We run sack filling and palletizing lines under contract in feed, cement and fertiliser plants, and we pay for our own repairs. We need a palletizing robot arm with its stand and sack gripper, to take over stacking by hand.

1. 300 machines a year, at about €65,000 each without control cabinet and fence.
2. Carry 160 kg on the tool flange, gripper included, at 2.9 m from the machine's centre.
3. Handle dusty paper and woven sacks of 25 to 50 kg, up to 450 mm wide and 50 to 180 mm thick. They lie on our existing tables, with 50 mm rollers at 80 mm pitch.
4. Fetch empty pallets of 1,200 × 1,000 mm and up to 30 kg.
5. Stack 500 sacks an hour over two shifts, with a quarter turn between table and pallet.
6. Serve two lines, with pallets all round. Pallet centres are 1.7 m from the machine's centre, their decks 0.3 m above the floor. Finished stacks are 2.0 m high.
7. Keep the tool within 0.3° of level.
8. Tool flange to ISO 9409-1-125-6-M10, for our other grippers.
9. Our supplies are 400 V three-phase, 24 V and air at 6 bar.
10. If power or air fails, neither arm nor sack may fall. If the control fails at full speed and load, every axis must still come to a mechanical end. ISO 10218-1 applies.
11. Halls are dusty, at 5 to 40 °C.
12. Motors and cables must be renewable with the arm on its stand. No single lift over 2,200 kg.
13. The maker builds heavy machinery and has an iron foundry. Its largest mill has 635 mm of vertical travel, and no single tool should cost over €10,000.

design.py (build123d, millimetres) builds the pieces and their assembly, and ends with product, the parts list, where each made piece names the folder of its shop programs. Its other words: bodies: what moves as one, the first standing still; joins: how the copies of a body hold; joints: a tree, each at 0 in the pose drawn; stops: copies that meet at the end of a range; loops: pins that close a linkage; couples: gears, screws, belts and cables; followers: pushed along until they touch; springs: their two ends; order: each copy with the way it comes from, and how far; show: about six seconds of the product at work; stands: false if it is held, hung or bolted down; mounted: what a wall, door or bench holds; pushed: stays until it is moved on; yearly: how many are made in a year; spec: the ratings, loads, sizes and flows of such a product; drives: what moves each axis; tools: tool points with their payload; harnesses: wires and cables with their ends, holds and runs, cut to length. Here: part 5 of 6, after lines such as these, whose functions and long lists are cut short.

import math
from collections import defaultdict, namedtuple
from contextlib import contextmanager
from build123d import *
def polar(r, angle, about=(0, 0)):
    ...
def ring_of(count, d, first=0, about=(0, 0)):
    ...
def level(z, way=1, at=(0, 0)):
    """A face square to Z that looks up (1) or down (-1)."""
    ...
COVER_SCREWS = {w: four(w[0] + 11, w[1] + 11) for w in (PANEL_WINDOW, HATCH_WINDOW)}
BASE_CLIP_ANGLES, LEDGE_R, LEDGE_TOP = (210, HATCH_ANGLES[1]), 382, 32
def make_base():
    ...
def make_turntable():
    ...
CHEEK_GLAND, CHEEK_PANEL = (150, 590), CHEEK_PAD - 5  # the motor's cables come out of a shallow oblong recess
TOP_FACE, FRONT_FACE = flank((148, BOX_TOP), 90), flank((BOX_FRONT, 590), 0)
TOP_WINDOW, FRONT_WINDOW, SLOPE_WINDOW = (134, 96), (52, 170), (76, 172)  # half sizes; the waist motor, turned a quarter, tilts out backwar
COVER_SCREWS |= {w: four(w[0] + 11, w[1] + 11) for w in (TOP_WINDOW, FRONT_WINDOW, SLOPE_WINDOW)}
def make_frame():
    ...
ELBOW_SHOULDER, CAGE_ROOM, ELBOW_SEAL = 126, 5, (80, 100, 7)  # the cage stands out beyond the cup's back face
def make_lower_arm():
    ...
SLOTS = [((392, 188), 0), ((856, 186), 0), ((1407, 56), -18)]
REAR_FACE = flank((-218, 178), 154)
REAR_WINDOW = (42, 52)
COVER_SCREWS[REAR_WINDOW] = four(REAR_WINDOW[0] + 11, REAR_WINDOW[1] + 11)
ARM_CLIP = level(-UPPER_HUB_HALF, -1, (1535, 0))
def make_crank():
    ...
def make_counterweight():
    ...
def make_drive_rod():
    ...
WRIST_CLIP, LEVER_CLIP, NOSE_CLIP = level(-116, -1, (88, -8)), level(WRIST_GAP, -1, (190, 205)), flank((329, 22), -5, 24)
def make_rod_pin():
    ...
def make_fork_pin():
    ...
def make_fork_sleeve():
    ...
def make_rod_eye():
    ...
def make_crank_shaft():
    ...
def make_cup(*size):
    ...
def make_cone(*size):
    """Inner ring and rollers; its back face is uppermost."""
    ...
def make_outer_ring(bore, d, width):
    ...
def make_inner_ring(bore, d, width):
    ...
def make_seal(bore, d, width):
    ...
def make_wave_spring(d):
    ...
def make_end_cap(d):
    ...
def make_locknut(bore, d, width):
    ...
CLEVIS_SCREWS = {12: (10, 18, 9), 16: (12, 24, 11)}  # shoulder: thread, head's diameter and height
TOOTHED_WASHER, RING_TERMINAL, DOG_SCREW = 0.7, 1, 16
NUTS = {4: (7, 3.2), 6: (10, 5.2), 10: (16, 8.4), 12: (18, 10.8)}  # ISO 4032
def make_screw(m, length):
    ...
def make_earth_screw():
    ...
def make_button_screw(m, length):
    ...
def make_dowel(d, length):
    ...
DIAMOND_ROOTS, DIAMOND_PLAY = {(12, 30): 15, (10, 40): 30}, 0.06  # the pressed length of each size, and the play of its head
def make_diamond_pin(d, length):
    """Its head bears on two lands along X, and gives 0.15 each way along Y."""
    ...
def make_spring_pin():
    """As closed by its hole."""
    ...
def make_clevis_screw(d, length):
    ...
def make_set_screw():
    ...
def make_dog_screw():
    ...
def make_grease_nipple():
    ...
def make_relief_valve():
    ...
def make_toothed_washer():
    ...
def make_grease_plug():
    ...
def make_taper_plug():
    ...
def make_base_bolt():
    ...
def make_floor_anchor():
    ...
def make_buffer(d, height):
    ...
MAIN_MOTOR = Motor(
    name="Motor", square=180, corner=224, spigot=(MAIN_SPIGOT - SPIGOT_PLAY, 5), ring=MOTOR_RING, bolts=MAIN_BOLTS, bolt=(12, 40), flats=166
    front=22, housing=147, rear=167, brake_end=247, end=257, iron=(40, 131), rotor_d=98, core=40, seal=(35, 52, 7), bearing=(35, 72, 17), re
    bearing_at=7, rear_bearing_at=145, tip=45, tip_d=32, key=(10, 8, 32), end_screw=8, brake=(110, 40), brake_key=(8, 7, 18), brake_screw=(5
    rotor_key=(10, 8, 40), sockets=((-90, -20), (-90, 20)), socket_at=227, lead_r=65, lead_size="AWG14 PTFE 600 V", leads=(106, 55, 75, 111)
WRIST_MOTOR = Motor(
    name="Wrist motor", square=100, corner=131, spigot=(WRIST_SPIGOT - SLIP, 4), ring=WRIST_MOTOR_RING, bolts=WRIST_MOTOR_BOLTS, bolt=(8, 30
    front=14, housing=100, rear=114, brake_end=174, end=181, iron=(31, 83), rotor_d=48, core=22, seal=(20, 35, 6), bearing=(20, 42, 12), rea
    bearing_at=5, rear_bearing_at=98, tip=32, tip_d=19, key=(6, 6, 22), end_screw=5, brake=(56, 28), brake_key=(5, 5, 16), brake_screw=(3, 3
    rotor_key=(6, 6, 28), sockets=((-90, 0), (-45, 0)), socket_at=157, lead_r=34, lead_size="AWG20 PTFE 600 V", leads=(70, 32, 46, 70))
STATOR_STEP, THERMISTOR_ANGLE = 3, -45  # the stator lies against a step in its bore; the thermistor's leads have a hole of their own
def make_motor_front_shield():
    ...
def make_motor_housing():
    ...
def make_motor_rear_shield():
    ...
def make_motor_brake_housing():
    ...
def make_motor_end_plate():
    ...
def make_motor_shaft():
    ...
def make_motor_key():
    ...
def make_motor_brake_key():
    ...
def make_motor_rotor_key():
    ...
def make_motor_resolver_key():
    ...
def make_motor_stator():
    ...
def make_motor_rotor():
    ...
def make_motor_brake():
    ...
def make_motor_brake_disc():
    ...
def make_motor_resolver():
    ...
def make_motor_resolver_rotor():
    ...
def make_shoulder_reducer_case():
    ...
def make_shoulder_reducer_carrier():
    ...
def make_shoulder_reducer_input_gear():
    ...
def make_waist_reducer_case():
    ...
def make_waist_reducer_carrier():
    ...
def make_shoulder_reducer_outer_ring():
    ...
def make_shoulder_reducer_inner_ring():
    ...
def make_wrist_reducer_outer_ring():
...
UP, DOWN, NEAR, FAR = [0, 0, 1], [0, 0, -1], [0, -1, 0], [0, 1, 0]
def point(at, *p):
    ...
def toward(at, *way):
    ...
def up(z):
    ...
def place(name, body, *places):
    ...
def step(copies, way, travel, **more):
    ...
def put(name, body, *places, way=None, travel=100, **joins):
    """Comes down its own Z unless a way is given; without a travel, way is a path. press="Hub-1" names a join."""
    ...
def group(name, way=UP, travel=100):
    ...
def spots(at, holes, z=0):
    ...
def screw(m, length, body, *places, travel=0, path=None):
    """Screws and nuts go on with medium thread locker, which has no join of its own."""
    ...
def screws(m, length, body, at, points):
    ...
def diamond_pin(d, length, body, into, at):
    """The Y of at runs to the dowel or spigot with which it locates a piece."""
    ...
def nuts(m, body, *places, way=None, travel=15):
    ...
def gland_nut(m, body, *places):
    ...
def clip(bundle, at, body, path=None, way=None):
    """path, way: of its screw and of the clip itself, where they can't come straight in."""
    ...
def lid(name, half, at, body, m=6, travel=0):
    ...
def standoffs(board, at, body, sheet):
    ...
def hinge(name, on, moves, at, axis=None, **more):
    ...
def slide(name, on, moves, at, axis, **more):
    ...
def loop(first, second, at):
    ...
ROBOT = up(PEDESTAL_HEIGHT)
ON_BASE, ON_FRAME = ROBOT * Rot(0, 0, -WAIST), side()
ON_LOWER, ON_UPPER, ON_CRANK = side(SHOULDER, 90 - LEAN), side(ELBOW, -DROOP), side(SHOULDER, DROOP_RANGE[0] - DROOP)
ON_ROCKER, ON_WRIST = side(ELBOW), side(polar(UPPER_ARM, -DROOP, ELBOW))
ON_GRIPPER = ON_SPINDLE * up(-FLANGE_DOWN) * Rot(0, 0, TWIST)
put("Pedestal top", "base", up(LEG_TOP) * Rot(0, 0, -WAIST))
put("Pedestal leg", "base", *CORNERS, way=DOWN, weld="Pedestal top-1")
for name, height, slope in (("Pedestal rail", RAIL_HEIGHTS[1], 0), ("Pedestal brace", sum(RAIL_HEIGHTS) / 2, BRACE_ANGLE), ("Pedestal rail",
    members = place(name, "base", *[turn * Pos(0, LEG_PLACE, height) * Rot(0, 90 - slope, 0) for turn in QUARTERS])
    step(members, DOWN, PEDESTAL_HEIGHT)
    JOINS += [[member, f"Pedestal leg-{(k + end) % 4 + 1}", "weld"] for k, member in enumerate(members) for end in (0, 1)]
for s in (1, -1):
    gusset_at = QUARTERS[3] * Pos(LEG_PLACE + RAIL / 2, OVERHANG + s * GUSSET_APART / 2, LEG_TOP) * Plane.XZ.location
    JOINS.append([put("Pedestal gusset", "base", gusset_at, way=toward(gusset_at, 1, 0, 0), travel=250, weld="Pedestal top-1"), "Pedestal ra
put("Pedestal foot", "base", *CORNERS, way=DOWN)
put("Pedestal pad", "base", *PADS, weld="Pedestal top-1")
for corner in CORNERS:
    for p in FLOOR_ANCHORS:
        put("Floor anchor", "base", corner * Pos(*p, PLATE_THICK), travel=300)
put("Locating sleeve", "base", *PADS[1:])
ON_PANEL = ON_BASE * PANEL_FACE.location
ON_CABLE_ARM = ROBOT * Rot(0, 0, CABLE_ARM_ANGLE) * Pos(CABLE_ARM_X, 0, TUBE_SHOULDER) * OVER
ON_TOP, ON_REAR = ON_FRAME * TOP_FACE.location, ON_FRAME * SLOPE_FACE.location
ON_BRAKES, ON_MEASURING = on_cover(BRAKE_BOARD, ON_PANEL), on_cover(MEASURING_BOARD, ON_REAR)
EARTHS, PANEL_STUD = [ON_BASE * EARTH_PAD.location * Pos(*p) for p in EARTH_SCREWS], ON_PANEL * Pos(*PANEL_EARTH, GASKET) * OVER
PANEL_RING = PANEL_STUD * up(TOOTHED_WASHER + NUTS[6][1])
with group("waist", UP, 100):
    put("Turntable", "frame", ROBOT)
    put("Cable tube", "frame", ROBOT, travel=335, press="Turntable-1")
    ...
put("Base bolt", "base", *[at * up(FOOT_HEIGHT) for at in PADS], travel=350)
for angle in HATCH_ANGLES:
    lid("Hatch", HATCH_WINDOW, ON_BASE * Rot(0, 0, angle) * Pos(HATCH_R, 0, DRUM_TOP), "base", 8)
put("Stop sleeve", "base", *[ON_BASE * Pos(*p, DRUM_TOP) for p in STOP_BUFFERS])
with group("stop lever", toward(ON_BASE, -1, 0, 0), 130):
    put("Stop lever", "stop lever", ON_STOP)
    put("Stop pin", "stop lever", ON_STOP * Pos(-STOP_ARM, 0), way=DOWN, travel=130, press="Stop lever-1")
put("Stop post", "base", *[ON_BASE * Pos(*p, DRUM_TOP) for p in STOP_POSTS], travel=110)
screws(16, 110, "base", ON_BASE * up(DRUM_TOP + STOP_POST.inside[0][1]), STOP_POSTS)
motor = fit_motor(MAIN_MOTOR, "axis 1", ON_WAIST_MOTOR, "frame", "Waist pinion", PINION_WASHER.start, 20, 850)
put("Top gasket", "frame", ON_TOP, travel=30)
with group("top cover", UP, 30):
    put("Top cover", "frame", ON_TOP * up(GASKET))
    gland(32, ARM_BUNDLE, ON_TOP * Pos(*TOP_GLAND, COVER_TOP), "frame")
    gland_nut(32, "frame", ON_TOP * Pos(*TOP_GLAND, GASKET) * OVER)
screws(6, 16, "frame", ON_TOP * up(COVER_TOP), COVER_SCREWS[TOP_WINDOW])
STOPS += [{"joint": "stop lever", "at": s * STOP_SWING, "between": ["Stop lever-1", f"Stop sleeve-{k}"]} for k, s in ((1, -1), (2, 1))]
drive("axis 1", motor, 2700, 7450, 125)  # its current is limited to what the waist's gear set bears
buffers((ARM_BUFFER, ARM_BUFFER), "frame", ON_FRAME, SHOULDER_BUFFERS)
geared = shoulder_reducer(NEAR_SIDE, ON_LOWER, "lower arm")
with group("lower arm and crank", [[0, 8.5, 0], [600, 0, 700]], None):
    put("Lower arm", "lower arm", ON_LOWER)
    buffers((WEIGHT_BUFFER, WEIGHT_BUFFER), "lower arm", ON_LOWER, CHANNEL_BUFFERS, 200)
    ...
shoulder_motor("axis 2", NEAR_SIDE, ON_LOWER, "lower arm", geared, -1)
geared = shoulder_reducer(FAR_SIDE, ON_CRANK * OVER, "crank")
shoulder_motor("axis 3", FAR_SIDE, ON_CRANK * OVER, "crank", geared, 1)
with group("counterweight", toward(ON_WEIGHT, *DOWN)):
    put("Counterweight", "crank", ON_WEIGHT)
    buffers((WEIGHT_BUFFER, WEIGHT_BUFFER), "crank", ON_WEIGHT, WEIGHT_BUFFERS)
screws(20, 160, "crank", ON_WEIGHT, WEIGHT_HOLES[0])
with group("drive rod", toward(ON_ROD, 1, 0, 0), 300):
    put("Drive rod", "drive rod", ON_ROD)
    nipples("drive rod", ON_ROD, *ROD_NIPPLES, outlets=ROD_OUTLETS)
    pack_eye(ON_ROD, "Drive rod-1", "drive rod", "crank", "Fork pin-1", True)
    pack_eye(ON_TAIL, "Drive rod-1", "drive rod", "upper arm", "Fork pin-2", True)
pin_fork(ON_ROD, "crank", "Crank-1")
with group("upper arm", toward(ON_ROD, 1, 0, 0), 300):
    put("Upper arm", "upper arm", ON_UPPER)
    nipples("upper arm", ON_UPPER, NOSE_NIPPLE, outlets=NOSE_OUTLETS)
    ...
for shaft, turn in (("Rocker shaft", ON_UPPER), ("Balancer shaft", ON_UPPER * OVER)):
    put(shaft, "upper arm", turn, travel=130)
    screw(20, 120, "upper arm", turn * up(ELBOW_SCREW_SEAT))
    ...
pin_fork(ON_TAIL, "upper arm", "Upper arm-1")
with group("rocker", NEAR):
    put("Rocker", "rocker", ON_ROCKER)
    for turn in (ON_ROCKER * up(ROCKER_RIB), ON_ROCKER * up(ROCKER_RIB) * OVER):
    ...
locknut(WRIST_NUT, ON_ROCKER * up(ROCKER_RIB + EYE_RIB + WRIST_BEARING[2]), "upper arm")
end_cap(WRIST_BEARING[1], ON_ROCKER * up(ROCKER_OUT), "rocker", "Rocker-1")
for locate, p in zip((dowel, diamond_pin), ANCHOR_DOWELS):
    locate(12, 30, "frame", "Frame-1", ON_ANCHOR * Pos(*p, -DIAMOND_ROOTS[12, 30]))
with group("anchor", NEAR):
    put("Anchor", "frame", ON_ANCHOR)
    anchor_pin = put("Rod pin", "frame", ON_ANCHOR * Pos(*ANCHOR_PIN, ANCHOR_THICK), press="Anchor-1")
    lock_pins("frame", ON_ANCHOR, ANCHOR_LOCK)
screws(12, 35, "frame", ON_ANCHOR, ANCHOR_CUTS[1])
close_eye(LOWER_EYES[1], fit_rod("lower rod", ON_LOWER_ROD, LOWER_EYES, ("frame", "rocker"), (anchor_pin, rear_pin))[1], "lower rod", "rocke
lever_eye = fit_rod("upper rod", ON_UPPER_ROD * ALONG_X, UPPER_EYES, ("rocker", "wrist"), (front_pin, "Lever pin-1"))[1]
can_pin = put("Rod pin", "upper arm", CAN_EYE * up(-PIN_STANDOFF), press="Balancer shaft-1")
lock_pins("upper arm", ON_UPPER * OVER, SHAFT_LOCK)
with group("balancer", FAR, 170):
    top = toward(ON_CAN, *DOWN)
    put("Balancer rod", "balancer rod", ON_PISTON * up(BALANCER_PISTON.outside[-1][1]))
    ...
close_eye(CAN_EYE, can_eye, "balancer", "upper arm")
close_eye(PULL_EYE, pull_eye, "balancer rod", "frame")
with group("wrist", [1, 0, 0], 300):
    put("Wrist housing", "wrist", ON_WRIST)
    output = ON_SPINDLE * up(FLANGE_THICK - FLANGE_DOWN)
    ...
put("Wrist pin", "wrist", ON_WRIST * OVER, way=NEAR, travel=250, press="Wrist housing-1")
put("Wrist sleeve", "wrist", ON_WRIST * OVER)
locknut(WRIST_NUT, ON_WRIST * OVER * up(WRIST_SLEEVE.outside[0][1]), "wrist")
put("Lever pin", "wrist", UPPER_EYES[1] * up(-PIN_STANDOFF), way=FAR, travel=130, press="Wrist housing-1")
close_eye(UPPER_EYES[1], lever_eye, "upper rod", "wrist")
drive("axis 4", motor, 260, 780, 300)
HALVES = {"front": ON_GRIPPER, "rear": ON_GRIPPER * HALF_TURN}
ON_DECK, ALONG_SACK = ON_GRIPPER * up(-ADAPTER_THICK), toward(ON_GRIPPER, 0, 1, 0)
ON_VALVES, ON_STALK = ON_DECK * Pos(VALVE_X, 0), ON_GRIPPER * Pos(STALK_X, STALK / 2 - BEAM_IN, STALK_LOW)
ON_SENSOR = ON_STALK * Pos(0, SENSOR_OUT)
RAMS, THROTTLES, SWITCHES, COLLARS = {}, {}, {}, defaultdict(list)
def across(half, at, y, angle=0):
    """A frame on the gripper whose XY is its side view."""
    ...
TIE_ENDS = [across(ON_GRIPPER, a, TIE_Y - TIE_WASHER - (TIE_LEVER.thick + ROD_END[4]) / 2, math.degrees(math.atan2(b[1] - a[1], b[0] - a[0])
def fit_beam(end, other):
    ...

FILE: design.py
def fit_ram(name, at, shaft_at, swing, torques, way, **turn):
    """An air cylinder from its post to the lever of a shaft; torques: rated and peak, pulling at 6 bar. A shaft without a swing of its own follows the tie rod."""
    unit = place("Cylinder barrel", f"{name} barrel", at) + place("Cylinder rod", f"{name} piston", at)
    step(unit, way, None, **turn)
    hinge(name, "gripper", name, shaft_at, **({"range": [0, swing]} if swing else {}))
    hinge(f"{name} barrel", "gripper", f"{name} barrel", at, toward(shaft_at))
    slide(f"{name} piston", f"{name} barrel", f"{name} piston", at * Pos(205, 0), toward(at, -1, 0, 0))
    loop(f"{name} piston", name, at * Pos(RAM_PINS, 0) * Plane.XZ.location)
    if swing:
        DRIVES.append({"joint": name, "by": unit, "rated": torques[0], "peak": torques[1], "speed": 180})
        STOPS.extend({"joint": name, "at": end, "between": unit} for end in (0, swing))
    RAMS[name] = unit[0], at


def dress(name, body, cylinder, at, throttle, faces, swivels, seats):
    """A throttle on each port, set to the drive's speed, and a switch at each end of the stroke."""
    THROTTLES[name] = [put(throttle, body, at * face.location * Rot(0, 0, angle), travel=15) for face, angle in zip(faces, swivels)]
    SWITCHES[name] = [put("Cylinder switch", body, at * seat.location, travel=15, clamp=cylinder) for seat in seats]


def pin_ram(name):
    at = RAMS[name][1]
    for x, size, body in ((0, REAR_CLEVIS, f"{name} barrel"), (RAM_PINS, ROD_CLEVIS, f"{name} piston")):
        head, out = at * Pos(x, -size.width / 2) * Plane.XZ.location, toward(at, 500 if x or "hook" in name else -500, 0, 0)
        put(f"Clevis screw {size.pin}x{size.width}", body, head, way=[toward(head, 0, 0, 88), out], travel=None)
        nuts(CLEVIS_SCREWS[size.pin][0], body, head * up(-size.width) * OVER, way=[toward(head, 0, 0, -18), out], travel=None)


with group("gripper", DOWN, 60):
    put("Gripper deck", "gripper", ON_GRIPPER * up(GRIPPER_UNDER))
    GRIPPER_CLIPS = {name: clip(LEAD_BUNDLE, ON_GRIPPER * Pos(*p, GRIPPER_UNDER) * Rot(0, 0, angle + 180) * OVER, "gripper") for name, (p, angle) in LEAD_CLIPS.items()}
    step(place("Press cylinder", "gripper", ON_GRIPPER) + place("Press rod", "press", ON_GRIPPER), DOWN, 40)
    screws(8, 30, "gripper", ON_GRIPPER * up(GRIPPER_UNDER), GRIPPER_DECK.holes[2])
    fit_beam("front", "rear")
    for end, half in HALVES.items():
        jaw, bar_at = f"{end} jaw", half * Pos(FINGER_X, 0, BAR_TOP)
        with group(jaw, ALONG_SACK, 600):
            shaft = put("Jaw shaft", jaw, across(half, JAW_SHAFT, 0))
            put("Jaw lever", jaw, across(half, JAW_SHAFT, RAM_Y + LEVER_THICK / 2, JAW_REST), travel=380, weld=shaft)
            for s in (1, -1):
                put("Jaw arm", jaw, across(half, JAW_SHAFT, s * ARM_Y + LINK_THICK / 2), way=toward(half, 0, s, 0), weld=shaft)
            bar = put("Finger bar", jaw, bar_at, way=DOWN)
            screws(8, 40, jaw, bar_at, BAR_HOLES[1])
            put("Finger", jaw, *[across(half, (FINGER_X, BAR_TOP), y) for y in FINGER_YS], way=DOWN)
            put("Spring pin", jaw, *spots(bar_at, BAR_HOLES[3], -50), travel=55, press=bar)
            put("Side plate", jaw, bar_at * BAR_HOLES[2].plane.location)
            screw(6, 16, jaw, *spots(bar_at, BAR_HOLES[2], SIDE_PLATE.thick))
        with group(f"{end} hook", ALONG_SACK, 700):
            shaft = put("Hook shaft", f"{end} hook", across(half, HOOK_SHAFT, HOOK_STAGGER))
            put("Hook lever", f"{end} hook", across(half, HOOK_SHAFT, LEVER_THICK / 2 - RAM_Y, HOOK_REST), travel=330, weld=shaft)
    fit_beam("rear", "front")
    screws(8, 35, "gripper", ON_DECK, DECK_SCREWS)
    for body, places in COLLARS.items():
        put(bought("Set screw", "ISO4026 M6x6"), body, *places, travel=60)
    for k, (end, half), (s, angle) in zip((1, 2), HALVES.items(), TIE_RESTS.items()):
        at = across(half, HOOK_SHAFT, s * TIE_Y + TIE_LEVER.thick / 2, angle)
        put("Tie lever", f"{end} hook", at, way=ALONG_SACK, travel=80)
        put("Spring pin", f"{end} hook", *spots(at, TIE_LEVER.holes[0], -51), travel=55, press=f"Hook shaft-{k}")
    with group("tie", [toward(TIE_ENDS[0], 0, 0, 30), toward(TIE_ENDS[0], -1400, 0, 0)], None):
        put("Tie rod", "tie", TIE_ENDS[0] * ALONG_X)
        for end, at in zip(HALVES, TIE_ENDS):
            with group(f"{end} rod end", toward(at, -1, 0, 0), 30):
                step(place("Rod end", "tie", at) + place("Rod end ball", f"{end} hook", at), UP, 20)
                nuts(ROD_END[0], "tie", at * ALONG_X * up(TIE_START - NUTS[ROD_END[0]][1]), travel=35)
    for end, at in zip(HALVES, TIE_ENDS):
        put("Thick washer", f"{end} hook", at * OVER * up(ROD_END[4] / 2), way=toward(at, -1, 0, 0), travel=40)
        screw(ROD_END[0], 30, f"{end} hook", at * up(ROD_END[4] / 2))
    for s in (-1, 1):
        for k, (end, half) in enumerate(HALVES.items(), 1):
            at = across(half, HOOK_SHAFT, HOOK_STAGGER + s * HOOK_Y + PALLET_HOOK.thick / 2)
            put("Pallet hook", f"{end} hook", at, way=toward(half, 0, s, 0), travel=40)
            put("Spring pin", f"{end} hook", *spots(at, PALLET_HOOK.holes[0], -51), travel=55, press=f"Hook shaft-{k}")
    for end, half in HALVES.items():
        fit_ram(f"{end} jaw", half * Pos(JAW_PIN[0] - RAM_PINS, RAM_Y, JAW_PIN[1]), across(half, JAW_SHAFT, 0), JAW_SWING, (90, 100), [toward(half, -900, 0, 0)])
        put("Cylinder post", "gripper", across(half, (0, 0), RAM_Y + POST_THICK / 2), way=[[0, 0, -171], toward(half, -500, 0, 0)], travel=None)
        screws(8, 35, "gripper", half * up(-ADAPTER_THICK), [(x, RAM_Y) for x in POST_SCREWS])
        pin_ram(f"{end} jaw")
    for end, half in HALVES.items():
        at, shaft_at = half * Pos(HOOK_PIN[0] - RAM_PINS, -RAM_Y, HOOK_PIN[1]) * OVER, across(half, HOOK_SHAFT, 0)
        fit_ram(f"{end} hook", at, shaft_at, HOOK_SWING if end == "front" else None, (27, 30), [toward(half, 38, 0, 0), toward(half, 0, 45, 0), [0, 0, 30], toward(half, 500, 0, 0)],
                turn={"at": point(at), "axis": toward(shaft_at), "angle": 5.5})
        pin_ram(f"{end} hook")
    for name, (cylinder, at) in RAMS.items():
        swivels, seats = {"front jaw": ((240, 205), RAM_SWITCHES[1]), "rear jaw": ((-25, -25), RAM_SWITCHES[1]),
                          "front hook": ((200, 205), ()), "rear hook": ((-40, -90), RAM_SWITCHES[-1])}[name]  # the tied hooks need one pair of switches
        dress(name, f"{name} barrel", cylinder, at, "Throttle 13", RAM_FACES, swivels, seats)
    dress("press", "gripper", "Press cylinder-1", ON_GRIPPER, "Throttle 10", PRESS_FACES, (-55, -100), PRESS_SWITCHES)
    put("Valve block", "gripper", ON_VALVES)
    put("Pressure switch", "gripper", ON_VALVES * PRESSURE_PORT.location, travel=40)
    screws(6, 40, "gripper", ON_DECK * up(26), VALVE_SCREWS)
    put("Sensor stalk", "gripper", ON_STALK, way=ALONG_SACK, travel=30)
    screws(6, 40, "gripper", ON_STALK, STALK_HOLES[0])
    put("Sensor plate", "gripper", ON_STALK * up(-SENSOR_PLATE.thick), way=DOWN)
    screw(8, 20, "gripper", *spots(ON_STALK, STALK_HOLES[1], SENSOR_PLATE.thick))
    put("Height sensor", "gripper", ON_SENSOR, travel=50)
    gland_nut(20, "gripper", ON_SENSOR * up(-SENSOR_PLATE.thick) * OVER)
    put("Gripper adapter", "gripper", ON_GRIPPER)
    diamond_pin(10, 40, "gripper", "Gripper adapter-1", ON_GRIPPER * Pos(*TOOL_DOWEL[0], -DIAMOND_ROOTS[10, 40]) * Rot(0, 0, 90))
for p in TOOL_SCREWS:
    screw(10, 50, "gripper", ON_GRIPPER * Pos(*p, GRIPPER_UNDER) * OVER, travel=260)
ON_YOKE = ON_GRIPPER * YOKE_THREADS.plane.location
put("Press plate", "press", ON_YOKE, way=ALONG_SACK, travel=700)
screw(6, 16, "press", *spots(ON_GRIPPER, YOKE_THREADS, PRESS_PLATE.thick), travel=260)
hinge("tie", "front hook", "tie", TIE_ENDS[0])
loop("tie", "rear hook", TIE_ENDS[1])
slide("press", "gripper", "press", ON_GRIPPER * up(-200), UP, range=list(PRESS_RANGE))
DRIVES.append({"joint": "press", "by": ["Press cylinder-1", "Press rod-1"], "rated": 320, "peak": 360, "speed": 300})
STOPS += [{"joint": "press", "at": end, "between": ["Press rod-1", "Press cylinder-1"]} for end in PRESS_RANGE]

# ---------------------------------------------------------------- glands, clips, boards and covers
for s in (1, -1):
    put(CHEEK_GLANDS, "frame", ON_FRAME * level(s * CHEEK_PANEL, s, CHEEK_GLAND).location * Rot(0, 0, 90 - 90 * s), travel=25)
ARM_CLIPS = {"nose": clip(WRIST_BUNDLE, ON_UPPER * ARM_CLIP.location * Rot(0, 0, 195), "upper arm"),
             "wrist": clip(WRIST_BUNDLE, ON_WRIST * WRIST_CLIP.location * Rot(0, 0, 110), "wrist"),
             "lever": clip(TOOL_BUNDLE, ON_WRIST * LEVER_CLIP.location * HALF_TURN, "wrist"),
             "front": clip(TOOL_BUNDLE, ON_WRIST * NOSE_CLIP.location * HALF_TURN, "wrist"),
             "deck": clip(TOOL_BUNDLE, ON_DECK * Pos(*DECK_CLIP) * Rot(0, 0, -45), "gripper")}
put("Rear gasket", "frame", ON_REAR, travel=30)
with group("electronics", toward(ON_REAR), 40):
    standoffs(MEASURING_BOARD, ON_REAR, "frame", put("Rear cover", "frame", ON_REAR * up(GASKET)))
    put("Measuring board", "frame", ON_MEASURING)
    screws(3, 8, "frame", ON_MEASURING * up(BOARD_THICK), MEASURING_BOARD.screws)
screws(6, 16, "frame", ON_REAR * up(COVER_TOP), COVER_SCREWS[SLOPE_WINDOW])
lid("Front", FRONT_WINDOW, ON_FRAME * FRONT_FACE.location, "frame", travel=250)
lid("Arm", REAR_WINDOW, ON_UPPER * REAR_FACE.location, "upper arm")


# ---------------------------------------------------------------- wiring
# The controller stands in its own cabinet. Its rails, as they reach the base:
#   three drives, 400 V 14 A (39 A for seconds) -> XS1 -> screened 4x4 servo cables with a brake pair -> power plugs of motors 1 to 3
#   one drive, 400 V 3.5 A (10 A for seconds) -> XS1 -> screened 4x0.75 servo cable with a brake pair, parted at X4 -> power plug of motor 4
#   earth -> XS1's leading earth contact -> bare pad in the base -> earth core and screen of each servo cable, and a wire to the connector plate
#   24 V fused at 5 A, and the release contact that the stop circuit opens with the drives -> XS1 -> brake board -> 2 A fuses -> four brakes, 3.8 A in all
#   24 V 0.4 A and RS-485 -> XS2 -> measuring board -> screened cables -> signal plugs -> four resolvers and four thermistors
#   24 V fused at 1 A, and DeviceNet -> XS3 -> screened cable -> valve block -> height sensor, pressure switch and eight cylinder switches
#   air, 6 bar -> coupling -> 8 hose -> non-return valve -> valve block -> 6 hoses -> throttles -> five cylinders
# Three harnesses, each made and tested on the bench, are plugged together behind the frame's rear cover and on the wrist.
def end_at(copy, by, at, z=0, **more):
    return {"on": copy, "by": by, "at": point(at, 0, 0, z), "out": toward(at), **more}


def panel_end(socket, by, at, depth):
    """Its crimped contacts are pushed into the insert through the connector plate."""
    return end_at("Connector plate-1", by, ON_PANEL * Pos(*at, COVER_TOP) * OVER, depth, drawn=socket, fitted_in_place=True)


def motor_ends(axis, exits=(None, None)):
    """exits: the ways in which the cables leave angled plugs."""
    return {f"{name}{axis}": end_at(f"Round socket-{number}", by, PLACES["Round socket"][number - 1], SOCKET_HEIGHT) | ({"exit": way} if way else {})
            for name, number, by, way in zip("MR", (2 * axis + 1, 2 * axis + 2), ("M23 6", "M23 12"), exits)}


def earth_end(copy, at, out):
    return {"on": copy, "by": "ring M6", "at": point(at), "out": out, "row": toward(at)}


def pad_end(number, side):
    return earth_end(f"Earth screw-{number}", EARTHS[number - 1] * up(TOOTHED_WASHER), toward(ON_BASE, 0, side, 0))


def pair_ends(pairs, way, other):
    """One half of each inline plug pair."""
    at, body, kinds = pairs
    return {name: {"by": by, "at": point(at, x, 0, 0), "out": toward(at, 0, 0, way), "mates": f"{other}.{name}", "body": body} for name, by, x in kinds}


def place_of(copy):
    name, number = copy.rsplit("-", 1)
    return PLACES[name][int(number) - 1]


def hold(copy, hole=(0, 0)):
    name, at = copy.rsplit("-", 1)[0], place_of(copy)
    if name.startswith("Gland"):
        return {"by": copy, "at": point(at, *hole, (GLAND_HEIGHT - GLAND_THREAD) / 2), "along": toward(at)}
    return {"by": copy, "at": point(at, *clip_centre(int(name.split()[1]))), "along": toward(at, 1, 0, 0)}


def spot(at, p, way, **more):
    return {"at": point(at, *p), "along": toward(at, *way), **more}


def covered(cover_kind, *via):
    return {"via": list(via), "cover": cover_kind}


def cores(nets, starts, ends, colours, amps):
    """starts, ends: the pins, or the first of a row of them."""
    starts, ends = (range(pins, pins + len(nets)) if isinstance(pins, int) else pins for pins in (starts, ends))
    return [[net, str(a), str(b), colour, 0 if net == "PE" else amps] for net, a, b, colour in zip(nets, starts, ends, colours)]


def cable(kind, d, start, end, *rows):
    return {"kind": kind, "d": d, "from": start, "to": end} | ({"cores": cores(*rows)} if rows else {})


def singles(size, start, end, *rows):
    return [[net, f"{start}.{a}", f"{end}.{b}", f"{size} {colour}", amps] for net, a, b, colour, amps in cores(*rows)]


def phases(axis):
    return f"U{axis}", f"V{axis}", f"W{axis}", "PE"


def brake_nets(axis):
    return f"BRAKE{axis}", "GND"


def servo_cable(axis, start, end):
    """Phases, earth and a brake pair under one screen and a polyurethane jacket; the screen lies on the plugs' shells, and in the base on the earth core's ring."""
    square, d = SERVO_SIZES[axis]
    pins = [range(6 * axis - 5, 6 * axis + 1) if name == "jackets" else (*(PHASE_PINS if name.startswith("M") else PAIR_PINS), *BRAKE_PINS) for name in (start, end)]
    line = cable(f"4x{square}+2x0.34 screened robot cable 600 V orange", d, start, end, phases(axis), *(row[:4] for row in pins), POWER_COLOURS, MOTOR_AMPS[axis])
    line["cores"] += cores(brake_nets(axis), *(row[4:] for row in pins), ("red 0.34 mm2", "blue 0.34 mm2"), BRAKE_AMPS[axis])
    return line


def servo_tails(axis):
    """Its cores, from the jacket's end behind the connector plate."""
    size, first = f"{SERVO_SIZES[axis][0]} mm2 flex 600 V", 6 * axis - 5
    return [*singles(size, "XS1", "jackets", phases(axis)[:3], 3 * axis - 2, first, POWER_COLOURS, MOTOR_AMPS[axis]),
            ["PE", f"earth{axis}", f"jackets.{first + 3}", f"{size} green-yellow", 0],
            *singles("0.34 mm2 flex 600 V", "brakes", "jackets", brake_nets(axis), 2 * axis - 1, first + 4, ("red", "blue"), BRAKE_AMPS[axis])]


def feedback_nets(axis):
    """Excitation, sine, cosine and thermistor, each with its own return."""
    return [net for line in (f"EXC{'AB'[axis > 2]}", f"SIN{axis}", f"COS{axis}", f"PTC{axis}") for net in (line, "GND")]


def feedback_cable(axis):
    return cable("8x0.14 screened robot cable, twisted pairs, orange", RESOLVER_CABLE, f"measure{axis}", f"R{axis}", [*feedback_nets(axis), "GND"], 1, 1, (*SIGNAL_COLOURS, "screen"), 0.07)


def tool_lines(signals, air):
    return cable("4x0.34 screened robot cable, twisted pairs", 6.2, *signals, TOOL_NETS, 1, 1, BUS_COLOURS, 0.5), cable("PU hose 8x5.5 green", 8, *air)


POWER_COLOURS, SIGNAL_COLOURS = ("brown", "black", "grey", "green-yellow"), ("white", "brown", "green", "yellow", "grey", "pink", "blue", "red")
PHASE_PINS, BRAKE_PINS = (1, 2, 6, "PE"), (4, 5)  # of an M23 power insert
PAIR_PINS = (1, 2, 3, "PE")  # of the M-coded M12 power pair, 630 V
TOOL_NETS, BUS_COLOURS = ("DRAIN", "+24VT", "0VT", "CANH", "CANL"), ("screen", "red", "black", "white", "blue")  # DeviceNet on M12
MOTOR_AMPS, BRAKE_AMPS = {1: 14, 2: 14, 3: 14, 4: 3.5}, {1: 1.1, 2: 1.1, 3: 1.1, 4: 0.5}

EARTH_WIRE, SERVO_SIZES = "4 mm2 flex 600 V", {k: (4, SERVO_CABLE) for k in (1, 2, 3)} | {4: (0.75, 8)}
ARM_GLAND = f"Gland M32x{ARM_BUNDLE}"
ON_VALVE_END = ON_VALVES * Pos(82, 0) * ALONG_X
FRAME_PAIRS = (ROBOT * Plane((11, -41, 552), (-0.66, -0.75, 0), (0.75, -0.66, 1.5)).location, "frame", (("X4", "M12 power 6", 0), ("XT", "M12 5", 22), ("union", "fitting", 42)))
WRIST_PAIRS = (ON_WRIST * Plane((305, 150, 35), (5, 4, 0), (4, -5, -1.7)).location, "wrist", (("XW", "M12 5", -8), ("wrist union", "fitting", 10)))
BOARD_PLUGS = {f"measure{k}": {"board": "Measuring board-1", "ref": f"J{k + 1}", "keyed": "lead lengths and numbered sleeves"} for k in range(5)}
# Axis 1 bends the harness and doesn't twist it: a flat spiral on the base's tray winds in and out, and what rises through the tube turns with the frame.
SPIRAL = [point(ON_BASE, *polar(330 * 0.95 ** k, BASE_CLIP_ANGLES[1] + 60 * k), 40) for k in range(1, 13)]
WAIST_HARNESS = {
    "name": "Waist", "after": "Connector gasket-1",
    "ends": {"XS1": panel_end("Power socket-1", "heavy-duty 24", POWER_SOCKET, 18), "XS2": panel_end("Round socket-1", "M23 6", SIGNAL_SOCKET, SOCKET_THREAD),
             "XS3": panel_end("Round socket-2", "M23 9", TOOL_SOCKET, SOCKET_THREAD), "air": end_at("Air coupling-1", "fitting", PLACES["Air coupling"][0] * OVER, 16),
             **{f"earth{k}": pad_end(k + 2, -1) for k in range(5)},
             "release": {"board": "Brake board-1", "ref": "J1"}, "brakes": {"board": "Brake board-1", "ref": "J2"},
             "jackets": spot(ON_BASE, (-351, -120, 90), (0, 1, 0), by="strip"),
             **motor_ends(1, (NEAR, FAR)), **motor_ends(2), **motor_ends(3),
             **{f"measure{k}": BOARD_PLUGS[f"measure{k}"] for k in range(4)}, **pair_ends(FRAME_PAIRS, -1, "Arm")},
    "holds": {**{name: hold(copy) for name, copy in WAIST_CLIPS.items()},
              **{f"cheek {way}{k + 1}": hold(f"{CHEEK_GLANDS}-{k}", hole) for k in (1, 2) for way, (hole, _) in CHEEK_WAYS.items()},
              "panel": spot(ON_BASE, (-345, -60, 90), (0, -1, 0)), "near": spot(ROBOT, (20, -125, 575), (1, -1, 0)), "far": spot(ROBOT, (20, 125, 575), (1, 1, 0))},
    "runs": [covered("ties", "XS1", 215, "panel"), *[[f"earth{k}", 135 + 5 * k, "panel"] for k in range(5)], ["release", 150, "panel"], covered("ties", "brakes", 145, "panel"),
             covered("ties", "panel", 61, "jackets", 76, "base"), ["XS2", 240, "base"], ["XS3", 215, "base"], ["air", 190, "base"],
             covered("braid", "base", 630, "outer"), covered(f"conduit {WAIST_CONDUIT[0]}", "outer", 3350, *SPIRAL, "inner"),
             covered("braid", "inner", 598, point(ON_CABLE_ARM, -60, -65, 66), point(ON_CABLE_ARM, -145, -55, 66), point(ROBOT, 0, 0, 110), point(ROBOT, 0, 0, 350), "waist"),
             covered("braid", "waist", 215, "near"), ["near", 305, "M1"], covered("braid", "waist", 215, "far"), ["far", 305, "R1"],
             *[[branch, 250, f"cheek {way}{k}", 335, f"{way}{k}"] for branch, k in (("near", 2), ("far", 3)) for way in CHEEK_WAYS],
             *[["far", 105 + 5 * k, f"measure{k}"] for k in range(4)], ["waist", 90, "X4"], ["waist", 104, "XT"], ["waist", 160, point(ROBOT, -58, -35, 485), "union"]],
    "wires": [["PE", "XS1.PE", "earth0", f"{EARTH_WIRE} green-yellow", 0], *[wire for k in SERVO_SIZES for wire in servo_tails(k)],
              *singles("AWG18 flex 600 V", "XS1", "release", ("+24VB", "RELEASE", "GND"), 22, 1, ("red", "orange", "blue"), 3.8)],
    "cables": [*[servo_cable(k, "jackets", end) for k, end in enumerate(("M1", "M2", "M3", "X4"), 1)],
               cable("4x0.25 screened robot cable, twisted pairs", 5.2, "XS2", "measure0", ("+24V", "GND", "A", "B"), 1, 1, SIGNAL_COLOURS, 0.4),
               *[feedback_cable(k) for k in (1, 2, 3)], *tool_lines(("XS3", "XT"), ("air", "union"))]}
for name in ("R2", "R3"):
    WAIST_HARNESS["ends"][name]["fitted_in_place"] = True
ARM_HARNESS = {
    "name": "Arm", "after": "Press plate-1",
    "ends": {**pair_ends(FRAME_PAIRS, 1, "Waist"), "measure4": BOARD_PLUGS["measure4"], **motor_ends(4), **pair_ends(WRIST_PAIRS, -1, "Tool loop")},
    "holds": {**{name: hold(f"{ARM_GLAND}-{k}") for k, name in enumerate(("cover", "arm foot", "arm head", "bulkhead"), 1)}, "outlet": hold(f"Gland M25x{TOOL_BUNDLE}-1"),
              **{name: hold(ARM_CLIPS[name]) for name in ("nose", "wrist", "lever")}, "boom": spot(ON_UPPER, (960, 178, 0), (1, 0, 0))},
    "runs": [["X4", 115, "cover"], ["XT", 125, "cover"], ["union", 170, "cover"], ["measure4", 265, "cover"],
             covered("braid", "cover", 550, "arm foot", 565, "arm head", 490, "bulkhead", 775, "boom"), ["boom", 275, "outlet"],
             covered("braid", "boom", 645, point(ON_UPPER, *SLOTS[2][0], -60), "nose", 275, "wrist", 195, "M4"), ["wrist", 135, "R4"],
             covered("green spiral", "outlet", 770, point(ON_WRIST, -120, 310, -20), point(ON_WRIST, -20, 170, -40), "lever"), ["lever", 110, "XW"], ["lever", 150, "wrist union"]],
    "cables": [servo_cable(4, "X4", "M4"), feedback_cable(4), *tool_lines(("XT", "XW"), ("union", "wrist union"))]}
TOOL_LOOP = {
    "name": "Tool loop", "after": "Press plate-1",
    "ends": {**pair_ends(WRIST_PAIRS, 1, "Arm"), "valves": end_at("Valve block-1", "M12 5", ON_VALVE_END * Pos(-42, 0), 12),
             "feed": end_at("Valve block-1", "fitting", ON_VALVE_END * Pos(-14, 0), 12)},
    "holds": {name: hold(ARM_CLIPS[name]) for name in ("front", "deck")},
    "runs": [["XW", 105, "front"], ["wrist union", 150, "front"], covered("green spiral", "front", 1000, "deck"), ["deck", 170, "valves"], ["deck", 185, "feed"]],
    "cables": list(tool_lines(("XW", "valves"), ("wrist union", "feed")))}
PANEL_BOND = {
    "name": "Panel bond", "after": "Connector gasket-1",
    "ends": {"pad": pad_end(1, 1), "plate": earth_end("Screw M6x20-1", PANEL_RING, DOWN)},
    "runs": [["pad", 150, "plate"]], "wires": [["PE", "pad", "plate", f"{EARTH_WIRE} green-yellow", 0]]}


def motor_leads(axis, m, number):
    """Inside a motor: the leads of winding, brake, resolver and thermistor, soldered to the backs of its sockets and sleeved there."""
    at, power, signal = PLACES[f"{m.name} stator"][number - 1], 2 * axis + 1, 2 * axis + 2
    contacts = dict(zip((1, 2, "PE", 4, 5, 6), ring_of(6, 11, 60)))

    def leads(name, piece, start, socket, shift, via, size, nets, pins, colours, amps):
        back = PLACES["Round socket"][socket - 1] * OVER * up(SOCKET_THREAD)
        layout = {"pins": {str(pin): point(back, *contacts[pin], 0) for pin in pins}} if socket == power else {"row": toward(back, 1, 0, 0), "pitch": 2.4}
        return {"name": f"Motor {axis} {name} leads", "after": f"Round socket-{socket}",
                "ends": {"a": end_at(f"{m.name} {piece}-{number}", "lead", at * start), "b": end_at(f"Round socket-{socket}", "solder", back * Pos(0, shift), **layout)},
                "runs": [covered("sleeve", "a", *via, "b") if piece == "stator" else ["a", *via, "b"]], "wires": singles(size, "a", "b", nets, 1, pins, colours, amps)}

    winding, thermistor = (Pos(*polar(m.lead_r, angle), m.iron[1] + 8) for angle in (-90, THERMISTOR_ANGLE))
    return [leads("stator", "stator", winding, power, 2.5, (m.leads[0], point(at * winding, 0, 0, m.rear + 12 - m.iron[1])),
                  m.lead_size, phases(axis), PHASE_PINS, POWER_COLOURS, MOTOR_AMPS[axis]),
            leads("brake", "brake", Pos(*polar(m.resolver[2] / 2 + 7, 250), m.rear + m.lip + m.brake[1]), power, -4.5, m.leads[1:2],
                  "AWG24 PTFE 600 V", brake_nets(axis), BRAKE_PINS, ("red", "blue"), BRAKE_AMPS[axis]),
            leads("resolver", "resolver", Pos(*polar(m.resolver[2] / 2 - 3, -35), m.resolver_at) * OVER, signal, -4, m.leads[2:3],
                  "AWG28 PTFE", feedback_nets(axis)[:6], 1, SIGNAL_COLOURS, 0.07),
            leads("thermistor", "stator", thermistor, signal, 4, (m.leads[3], point(at * thermistor, 0, 0, m.rear + 12 - m.iron[1])),
                  "AWG26 PTFE 600 V", feedback_nets(axis)[6:], 7, SIGNAL_COLOURS[6:], 0.01)]


def lead(name, kind, d, start, end, via, **holds):
    return {"name": name, "ends": {"a": start, "b": end}, "holds": holds, "cables": [{"kind": kind, "d": d, "from": "a", "to": "b"}],
            "runs": [["a", *(point(ON_GRIPPER, *v) if isinstance(v, tuple) else v for v in via), "b"]]}


def hose(name, port, *via):
    """Port 0 is the cylinder's cap end, and goes to the valve's outlet that has air at rest: without power both jaws shut and the press holds the sack."""
    outlet, throttle = ON_VALVES * Pos(*VALVE_PORTS[2 * VALVES.index(name) + port]) * OVER, THROTTLES[name][port]
    return lead(f"{name.capitalize()} {('closing', 'opening')[port]} hose", "PU hose 6x4 blue", 6, end_at("Valve block-1", "fitting", outlet, 18),
                end_at(throttle, "fitting", place_of(throttle) * THROTTLE_OUTLET.location), via)


def switch_leads(name, *lengths):
    """From a cylinder's two switches through a clip to the input module; lengths: before and behind the clip, for each."""
    sockets = INPUT_SOCKETS[2 * list(LEAD_CLIPS).index(name):][:2]
    return {"name": f"{name.capitalize()} switch leads", "holds": {"clip": hold(GRIPPER_CLIPS[name])},
            "ends": {**{f"S{k}": end_at(copy, "lead", place_of(copy), 3) for k, copy in enumerate(SWITCHES[name])},
                     **{f"in{k}": end_at("Valve block-1", "M8 3", ON_VALVES * Pos(*p) * OVER, 8, keyed="numbered sleeves") for k, p in enumerate(sockets)}},
            "runs": [[f"S{k}", before, "clip", behind, f"in{k}"] for k, (before, behind) in enumerate(lengths)],
            "cables": [cable("3x0.14 robot sensor cable", 2.9, f"S{k}", f"in{k}") for k in (0, 1)]}


VALVES = ("rear hook", "rear jaw", "press", "front jaw", "front hook")
HARNESSES = [
    WAIST_HARNESS, ARM_HARNESS, TOOL_LOOP, PANEL_BOND, *[leads for k in (1, 2, 3) for leads in motor_leads(k, MAIN_MOTOR, k)], *motor_leads(4, WRIST_MOTOR, 1),
    hose("rear hook", 0, 190), hose("rear hook", 1, 130), hose("rear jaw", 0, 590), hose("rear jaw", 1, 425), hose("press", 0, 350), hose("press", 1, 390),
    hose("front jaw", 0, 220), hose("front jaw", 1, 335), hose("front hook", 0, 585), hose("front hook", 1, 750, (-150, 35, -125), (0, 45, -130), (200, 10, -115)),
    switch_leads("rear hook", (240, 140), (175, 160)), switch_leads("front jaw", (170, 175), (245, 190)),
    switch_leads("press", (165, 225), (295, 235)), switch_leads("rear jaw", (275, 245), (185, 250)),
    lead("Pressure lead", "3x0.14 robot sensor cable", 2.9, end_at("Valve block-1", "M8 3", ON_VALVES * Pos(*PRESSURE_SOCKET), 30, exit=toward(ON_GRIPPER, -1, 0, 0), keyed="numbered sleeves"),
         end_at("Pressure switch-1", "M8 3", place_of("Pressure switch-1"), 38, exit=toward(ON_GRIPPER, 0, -1, 0)), [160]),
    lead("Sensor lead", "3x0.25 sensor cable", 4, end_at("Valve block-1", "M8 3", ON_VALVES * Pos(*SENSOR_SOCKET), 58, exit=toward(ON_GRIPPER, 0, -1, 0)),
         end_at("Height sensor-1", "M12 4", ON_SENSOR, 30), [620, (-290, -66, 15), (-400, -75, 8), (-480, -110, -25), (STALK_X, -135, -110), "stalk", 105],
         stalk=spot(ON_STALK, (0, STALK / 2 + 2, 170), DOWN, tie="Sensor stalk-1"))]

if __name__ == "__main__":
    pedestal_leg = make_pedestal_leg()
    pedestal_rail = make_pedestal_rail()
    pedestal_brace = make_pedestal_brace()
    pedestal_gusset = make_pedestal_gusset()
    pedestal_foot = make_pedestal_foot()
    pedestal_pad = make_pedestal_pad()
    floor_anchor = make_floor_anchor()
    locating_sleeve = make_locating_sleeve()
    waist_reducer_disc = make_waist_reducer_disc()
    waist_reducer_eccentric = make_waist_reducer_eccentric()
    screw_m6x25 = make_screw(6, 25)
    grease_plug = make_grease_plug()
    screw_m12x45 = make_screw(12, 45)
    screw_m12x55 = make_screw(12, 55)
    grease_nipple = make_grease_nipple()
    dowel_12x30 = make_dowel(12, 30)
    diamond_pin_12x30 = make_diamond_pin(12, 30)
    screw_m12x35 = make_screw(12, 35)
    screw_m12x60 = make_screw(12, 60)
    screw_m16x60 = make_screw(16, 60)
    toothed_washer = make_toothed_washer()
    standoff = make_standoff()
    screw_m4x12 = make_screw(4, 12)
    button_boot = make_button_boot()
    nut_m4 = make_nut(4)
    round_socket = make_round_socket()
    gland_nut_m20 = make_gland_nut(20)
    nut_m6 = make_nut(6)
    brake_button = make_brake_button()
    screw_m3x8 = make_screw(3, 8)
    screw_m6x16 = make_screw(6, 16)
    earth_screw = make_earth_screw()
    clip_29 = make_clip(WAIST_BUNDLE)
    screw_m6x12 = make_screw(6, 12)
    base_bolt = make_base_bolt()
    hatch_gasket = make_hatch_gasket()
    hatch_cover = make_hatch_cover()
    screw_m8x20 = make_screw(8, 20)
    stop_sleeve = make_stop_sleeve()
    stop_post = make_stop_post()
    screw_m16x110 = make_screw(16, 110)
    o_ring_115x2 = make_o_ring(115, 2)
    motor_front_shield = make_motor_front_shield()
    seal_35x52x7 = make_seal(35, 52, 7)
    motor_shaft_piece = make_motor_shaft()
    motor_rotor_key = make_motor_rotor_key()
    motor_rotor = make_motor_rotor()
    outer_ring_35x72x17 = make_outer_ring(35, 72, 17)
    inner_ring_35x72x17 = make_inner_ring(35, 72, 17)
    outer_ring_25x52x15 = make_outer_ring(25, 52, 15)
    inner_ring_25x52x15 = make_inner_ring(25, 52, 15)
    motor_housing = make_motor_housing()
    dowel_4x10 = make_dowel(4, 10)
    motor_stator = make_motor_stator()
    wave_spring_52 = make_wave_spring(52)
    motor_rear_shield = make_motor_rear_shield()
    screw_m6x150 = make_screw(6, 150)
    motor_brake_key = make_motor_brake_key()
    motor_brake = make_motor_brake()
    motor_brake_disc = make_motor_brake_disc()
    screw_m5x50 = make_screw(5, 50)
    motor_resolver_key = make_motor_resolver_key()
    motor_resolver_rotor = make_motor_resolver_rotor()
    motor_brake_housing = make_motor_brake_housing()
    motor_end_plate = make_motor_end_plate()
    dowel_3x6 = make_dowel(3, 6)
    motor_resolver = make_motor_resolver()
    screw_m6x100 = make_screw(6, 100)
    motor_key = make_motor_key()
    screw_m12x40 = make_screw(12, 40)
    gland_m32x18 = make_gland(32, ARM_BUNDLE)
    buffer_63x63 = make_buffer(63, 63)
    shoulder_reducer_case = make_shoulder_reducer_case()
    shoulder_reducer_carrier = make_shoulder_reducer_carrier()
    shoulder_reducer_disc = make_shoulder_reducer_disc()
    shoulder_reducer_eccentric = make_shoulder_reducer_eccentric()
    shoulder_reducer_outer_ring = make_shoulder_reducer_outer_ring()
    shoulder_reducer_inner_ring = make_shoulder_reducer_inner_ring()
    screw_m12x50 = make_screw(12, 50)
    o_ring_286x4 = make_o_ring(286, 4)
    motor_plate = make_motor_plate()
    screw_m10x30 = make_screw(10, 30)
    shoulder_reducer_input_gear = make_shoulder_reducer_input_gear()
    screw_m8x25 = make_screw(8, 25)
    buffer_80x80 = make_buffer(80, 80)
    screw_m20x160 = make_screw(20, 160)
    cup_35x62x18 = make_cup(35, 62, 18)
    cone_35x62x18 = make_cone(35, 62, 18)
    seal_45x62x7 = make_seal(45, 62, 7)
    fork_pin = make_fork_pin()
    fork_sleeve = make_fork_sleeve()
    locknut_35x52x8 = make_locknut(35, 52, 8)
    cup_50x80x20 = make_cup(50, 80, 20)
    cone_50x80x20 = make_cone(50, 80, 20)
    seal_60x80x8 = make_seal(60, 80, 8)
    screw_m20x120 = make_screw(20, 120)
    seal_80x100x7 = make_seal(*ELBOW_SEAL)
    cup_70x110x25 = make_cup(70, 110, 25)
    cone_70x110x25 = make_cone(70, 110, 25)
    locknut_70x92x12 = make_locknut(70, 92, 12)
    seal_65x110x10 = make_seal(65, 110, 10)
    rod_pin = make_rod_pin()
    dog_screw = make_dog_screw()
    locknut_50x70x11 = make_locknut(50, 70, 11)
    rod_eye = make_rod_eye()
    end_cap_62 = make_end_cap(62)
    button_screw_m10x20 = make_button_screw(10, 20)
    wrist_reducer_disc = make_wrist_reducer_disc()
    wrist_reducer_eccentric = make_wrist_reducer_eccentric()
    wrist_reducer_outer_ring = make_wrist_reducer_outer_ring()
    wrist_reducer_inner_ring = make_wrist_reducer_inner_ring()
    screw_m6x35 = make_screw(6, 35)
    screw_m4x100 = make_screw(4, 100)
    screw_m3x35 = make_screw(3, 35)
    screw_m4x70 = make_screw(4, 70)
    screw_m8x30 = make_screw(8, 30)
    gripper_beam = make_gripper_beam()
    flange_bearing = make_flange_bearing()
    flange_bearing_insert = make_flange_bearing_insert()
    screw_m12x25 = make_screw(12, 25)
    jaw_shaft = make_jaw_shaft()
    jaw_lever = make_jaw_lever()
    jaw_arm = make_jaw_arm()
    finger_bar = make_finger_bar()
    screw_m8x40 = make_screw(8, 40)
    finger = make_finger()
    spring_pin = make_spring_pin()
    side_plate = make_side_plate()
    hook_shaft = make_hook_shaft()
    hook_lever = make_hook_lever()
    screw_m8x35 = make_screw(8, 35)
    set_screw = make_set_screw()
    pallet_hook = make_pallet_hook()
    cylinder_barrel = make_cylinder_barrel()
    cylinder_rod = make_cylinder_rod()
    cylinder_post = make_cylinder_post()
    clevis_screw_12x60 = make_clevis_screw(12, 60)
    nut_m10 = make_nut(10)
    clevis_screw_16x32 = make_clevis_screw(16, 32)
    nut_m12 = make_nut(12)
    screw_m6x40 = make_screw(6, 40)
    screw_m10x50 = make_screw(10, 50)
    gland_m36x12 = make_cheek_gland()
    clip_14 = make_clip(WRIST_BUNDLE)
    clip_16 = make_clip(16)
    clip_42 = make_clip(WAIST_CONDUIT[1])
    clip_5 = make_clip(LEAD_BUNDLE)
    screw_m4x8 = make_screw(4, 8)
    relief_valve = make_relief_valve()
    tie_lever = make_tie_lever()
    rod_end = make_rod_end()
    rod_end_ball = make_rod_end_ball()
    thick_washer = make_thick_washer()
    throttle_13 = make_throttle(4)
    throttle_10 = make_throttle(8)
    cylinder_switch = make_cylinder_switch()
    assembly = Compound(children=[
        PLACES["Pedestal top"][0] * make_pedestal_top(),  # Pedestal top-1
        *[at * pedestal_leg for at in PLACES["Pedestal leg"]],  # Pedestal leg
        *[at * pedestal_rail for at in PLACES["Pedestal rail"]],  # Pedestal rail
        *[at * pedestal_brace for at in PLACES["Pedestal brace"]],  # Pedestal brace
        *[at * pedestal_gusset for at in PLACES["Pedestal gusset"]],  # Pedestal gusset
        *[at * pedestal_foot for at in PLACES["Pedestal foot"]],  # Pedestal foot
        *[at * pedestal_pad for at in PLACES["Pedestal pad"]],  # Pedestal pad
        *[at * floor_anchor for at in PLACES["Floor anchor"]],  # Floor anchor
        *[at * locating_sleeve for at in PLACES["Locating sleeve"]],  # Locating sleeve
        PLACES["Turntable"][0] * make_turntable(),  # Turntable-1
        PLACES["Cable tube"][0] * make_cable_tube(),  # Cable tube-1
        PLACES["Wheel spacer"][0] * make_wheel_spacer(),  # Wheel spacer-1
        PLACES["Outer ring 70x90x10"][0] * make_outer_ring(70, 90, 10),  # Outer ring 70x90x10-1
        PLACES["Inner ring 70x90x10"][0] * make_inner_ring(70, 90, 10),  # Inner ring 70x90x10-1
        PLACES["O ring 290x3"][0] * make_o_ring(290, 3),  # O ring 290x3-1
        PLACES["Waist reducer sun"][0] * make_waist_reducer_sun(),  # Waist reducer sun-1
        PLACES["Waist reducer case"][0] * make_waist_reducer_case(),  # Waist reducer case-1
        PLACES["Waist reducer carrier"][0] * make_waist_reducer_carrier(),  # Waist reducer carrier-1
        *[at * waist_reducer_disc for at in PLACES["Waist reducer disc"]],  # Waist reducer disc
        *[at * waist_reducer_eccentric for at in PLACES["Waist reducer eccentric"]],  # Waist reducer eccentric
        PLACES["Centre wheel"][0] * make_centre_wheel(),  # Centre wheel-1
        *[at * screw_m6x25 for at in PLACES["Screw M6x25"]],  # Screw M6x25
        PLACES["Seal 70x90x10"][0] * make_seal(70, 90, 10),  # Seal 70x90x10-1
        PLACES["Seal 230x260x15"][0] * make_seal(230, 260, 15),  # Seal 230x260x15-1
        *[at * grease_plug for at in PLACES["Grease plug"]],  # Grease plug
        *[at * screw_m12x45 for at in PLACES["Screw M12x45"]],  # Screw M12x45
        PLACES["Waist seal"][0] * make_waist_seal(),  # Waist seal-1
        PLACES["Waist bearing outer"][0] * make_waist_bearing_outer(),  # Waist bearing outer-1
        PLACES["Waist bearing inner"][0] * make_waist_bearing_inner(),  # Waist bearing inner-1
        *[at * screw_m12x55 for at in PLACES["Screw M12x55"]],  # Screw M12x55
        *[at * grease_nipple for at in PLACES["Grease nipple"]],  # Grease nipple
        PLACES["Taper plug"][0] * make_taper_plug(),  # Taper plug-1
        *[at * dowel_12x30 for at in PLACES["Dowel 12x30"]],  # Dowel 12x30
        *[at * diamond_pin_12x30 for at in PLACES["Diamond pin 12x30"]],  # Diamond pin 12x30
        PLACES["Frame"][0] * make_frame(),  # Frame-1
        *[at * screw_m12x35 for at in PLACES["Screw M12x35"]],  # Screw M12x35
        PLACES["Base"][0] * make_base(),  # Base-1
        *[at * screw_m12x60 for at in PLACES["Screw M12x60"]],  # Screw M12x60
        *[at * screw_m16x60 for at in PLACES["Screw M16x60"]],  # Screw M16x60
        PLACES["Cable arm"][0] * make_cable_arm(),  # Cable arm-1
        PLACES["Locknut 60x80x11"][0] * make_locknut(60, 80, 11),  # Locknut 60x80x11-1
        *[at * toothed_washer for at in PLACES["Toothed washer"]],  # Toothed washer
        PLACES["Connector gasket"][0] * make_connector_gasket(),  # Connector gasket-1
        PLACES["Connector plate"][0] * make_connector_plate(),  # Connector plate-1
        *[at * standoff for at in PLACES["Standoff"]],  # Standoff
        PLACES["Power socket"][0] * make_power_socket(),  # Power socket-1
        *[at * screw_m4x12 for at in PLACES["Screw M4x12"]],  # Screw M4x12
        *[at * button_boot for at in PLACES["Button boot"]],  # Button boot
        PLACES["Button guard"][0] * make_button_guard(),  # Button guard-1
        *[at * nut_m4 for at in PLACES["Nut M4"]],  # Nut M4
        *[at * round_socket for at in PLACES["Round socket"]],  # Round socket
        PLACES["Air coupling"][0] * make_air_coupling(),  # Air coupling-1
        *[at * gland_nut_m20 for at in PLACES["Gland nut M20"]],  # Gland nut M20
        PLACES["Screw M6x20"][0] * make_screw(6, 20),  # Screw M6x20-1
        *[at * nut_m6 for at in PLACES["Nut M6"]],  # Nut M6
        PLACES["Brake board"][0] * make_brake_board(),  # Brake board-1

        *[at * brake_button for at in PLACES["Brake button"]],  # Brake button
        *[at * screw_m3x8 for at in PLACES["Screw M3x8"]],  # Screw M3x8
        *[at * screw_m6x16 for at in PLACES["Screw M6x16"]],  # Screw M6x16
        *[at * earth_screw for at in PLACES["Earth screw"]],  # Earth screw
        *[at * clip_29 for at in PLACES["Clip 29"]],  # Clip 29
        *[at * clip_42 for at in PLACES["Clip 42"]],  # Clip 42
        *[at * screw_m6x12 for at in PLACES["Screw M6x12"]],  # Screw M6x12
        PLACES["Harness bracket"][0] * make_harness_bracket(),  # Harness bracket-1
        PLACES["Base tray"][0] * make_base_tray(),  # Base tray-1
        PLACES["Tray liner"][0] * make_tray_liner(),  # Tray liner-1
        PLACES["Tray lid"][0] * make_tray_lid(),  # Tray lid-1
        *[at * screw_m4x8 for at in PLACES["Screw M4x8"]],  # Screw M4x8
        *[at * base_bolt for at in PLACES["Base bolt"]],  # Base bolt
        *[at * hatch_gasket for at in PLACES["Hatch gasket"]],  # Hatch gasket
        *[at * hatch_cover for at in PLACES["Hatch cover"]],  # Hatch cover
        *[at * screw_m8x20 for at in PLACES["Screw M8x20"]],  # Screw M8x20
        *[at * stop_sleeve for at in PLACES["Stop sleeve"]],  # Stop sleeve
        PLACES["Stop lever"][0] * make_stop_lever(),  # Stop lever-1
        PLACES["Stop pin"][0] * make_stop_pin(),  # Stop pin-1
        *[at * stop_post for at in PLACES["Stop post"]],  # Stop post
        *[at * screw_m16x110 for at in PLACES["Screw M16x110"]],  # Screw M16x110
        *[at * o_ring_115x2 for at in PLACES["O ring 115x2"]],  # O ring 115x2
        *[at * motor_front_shield for at in PLACES["Motor front shield"]],  # Motor front shield
        *[at * seal_35x52x7 for at in PLACES["Seal 35x52x7"]],  # Seal 35x52x7
        *[at * motor_shaft_piece for at in PLACES["Motor shaft"]],  # Motor shaft
        *[at * motor_rotor_key for at in PLACES["Motor rotor key"]],  # Motor rotor key
        *[at * motor_rotor for at in PLACES["Motor rotor"]],  # Motor rotor
        *[at * outer_ring_35x72x17 for at in PLACES["Outer ring 35x72x17"]],  # Outer ring 35x72x17
        *[at * inner_ring_35x72x17 for at in PLACES["Inner ring 35x72x17"]],  # Inner ring 35x72x17
        *[at * outer_ring_25x52x15 for at in PLACES["Outer ring 25x52x15"]],  # Outer ring 25x52x15
        *[at * inner_ring_25x52x15 for at in PLACES["Inner ring 25x52x15"]],  # Inner ring 25x52x15
        *[at * motor_housing for at in PLACES["Motor housing"]],  # Motor housing
        *[at * dowel_4x10 for at in PLACES["Dowel 4x10"]],  # Dowel 4x10
        *[at * motor_stator for at in PLACES["Motor stator"]],  # Motor stator
        *[at * wave_spring_52 for at in PLACES["Wave spring 52"]],  # Wave spring 52
        *[at * motor_rear_shield for at in PLACES["Motor rear shield"]],  # Motor rear shield
        *[at * screw_m6x150 for at in PLACES["Screw M6x150"]],  # Screw M6x150
        *[at * motor_brake_key for at in PLACES["Motor brake key"]],  # Motor brake key
        *[at * motor_brake for at in PLACES["Motor brake"]],  # Motor brake
        *[at * motor_brake_disc for at in PLACES["Motor brake disc"]],  # Motor brake disc
        *[at * screw_m5x50 for at in PLACES["Screw M5x50"]],  # Screw M5x50
        *[at * motor_resolver_key for at in PLACES["Motor resolver key"]],  # Motor resolver key
        *[at * motor_resolver_rotor for at in PLACES["Motor resolver rotor"]],  # Motor resolver rotor
        *[at * motor_brake_housing for at in PLACES["Motor brake housing"]],  # Motor brake housing
        *[at * motor_end_plate for at in PLACES["Motor end plate"]],  # Motor end plate
        *[at * dowel_3x6 for at in PLACES["Dowel 3x6"]],  # Dowel 3x6
        *[at * motor_resolver for at in PLACES["Motor resolver"]],  # Motor resolver
        *[at * screw_m6x100 for at in PLACES["Screw M6x100"]],  # Screw M6x100
        *[at * motor_key for at in PLACES["Motor key"]],  # Motor key
        PLACES["Waist pinion"][0] * make_waist_pinion(),  # Waist pinion-1
        PLACES["Pinion washer"][0] * make_pinion_washer(),  # Pinion washer-1
        *[at * screw_m12x40 for at in PLACES["Screw M12x40"]],  # Screw M12x40
        PLACES["Top gasket"][0] * make_top_gasket(),  # Top gasket-1
        PLACES["Top cover"][0] * make_top_cover(),  # Top cover-1
        *[at * gland_m32x18 for at in PLACES["Gland M32x18"]],  # Gland M32x18
        PLACES["Gland nut M32"][0] * make_gland_nut(32),  # Gland nut M32-1
        *[at * buffer_63x63 for at in PLACES["Buffer 63x63"]],  # Buffer 63x63
        *[at * shoulder_reducer_case for at in PLACES["Shoulder reducer case"]],  # Shoulder reducer case
        *[at * shoulder_reducer_carrier for at in PLACES["Shoulder reducer carrier"]],  # Shoulder reducer carrier
        *[at * shoulder_reducer_disc for at in PLACES["Shoulder reducer disc"]],  # Shoulder reducer disc
        *[at * shoulder_reducer_eccentric for at in PLACES["Shoulder reducer eccentric"]],  # Shoulder reducer eccentric
        *[at * shoulder_reducer_outer_ring for at in PLACES["Shoulder reducer outer ring"]],  # Shoulder reducer outer ring
        *[at * shoulder_reducer_inner_ring for at in PLACES["Shoulder reducer inner ring"]],  # Shoulder reducer inner ring
        *[at * screw_m12x50 for at in PLACES["Screw M12x50"]],  # Screw M12x50
        PLACES["Lower arm"][0] * make_lower_arm(),  # Lower arm-1
        PLACES["Outer ring 240x300x28"][0] * make_outer_ring(240, 300, 28),  # Outer ring 240x300x28-1
        PLACES["Inner ring 240x300x28"][0] * make_inner_ring(240, 300, 28),  # Inner ring 240x300x28-1
        PLACES["Crank shaft"][0] * make_crank_shaft(),  # Crank shaft-1
        PLACES["Crank"][0] * make_crank(),  # Crank-1
        *[at * o_ring_286x4 for at in PLACES["O ring 286x4"]],  # O ring 286x4
        *[at * motor_plate for at in PLACES["Motor plate"]],  # Motor plate
        *[at * screw_m10x30 for at in PLACES["Screw M10x30"]],  # Screw M10x30
        *[at * shoulder_reducer_input_gear for at in PLACES["Shoulder reducer input gear"]],  # Shoulder reducer input gear
        *[at * screw_m8x25 for at in PLACES["Screw M8x25"]],  # Screw M8x25
        PLACES["Counterweight"][0] * make_counterweight(),  # Counterweight-1
        *[at * buffer_80x80 for at in PLACES["Buffer 80x80"]],  # Buffer 80x80
        *[at * screw_m20x160 for at in PLACES["Screw M20x160"]],  # Screw M20x160
        PLACES["Drive rod"][0] * make_drive_rod(),  # Drive rod-1
        *[at * relief_valve for at in PLACES["Relief valve"]],  # Relief valve
        *[at * cup_35x62x18 for at in PLACES["Cup 35x62x18"]],  # Cup 35x62x18
        *[at * cone_35x62x18 for at in PLACES["Cone 35x62x18"]],  # Cone 35x62x18
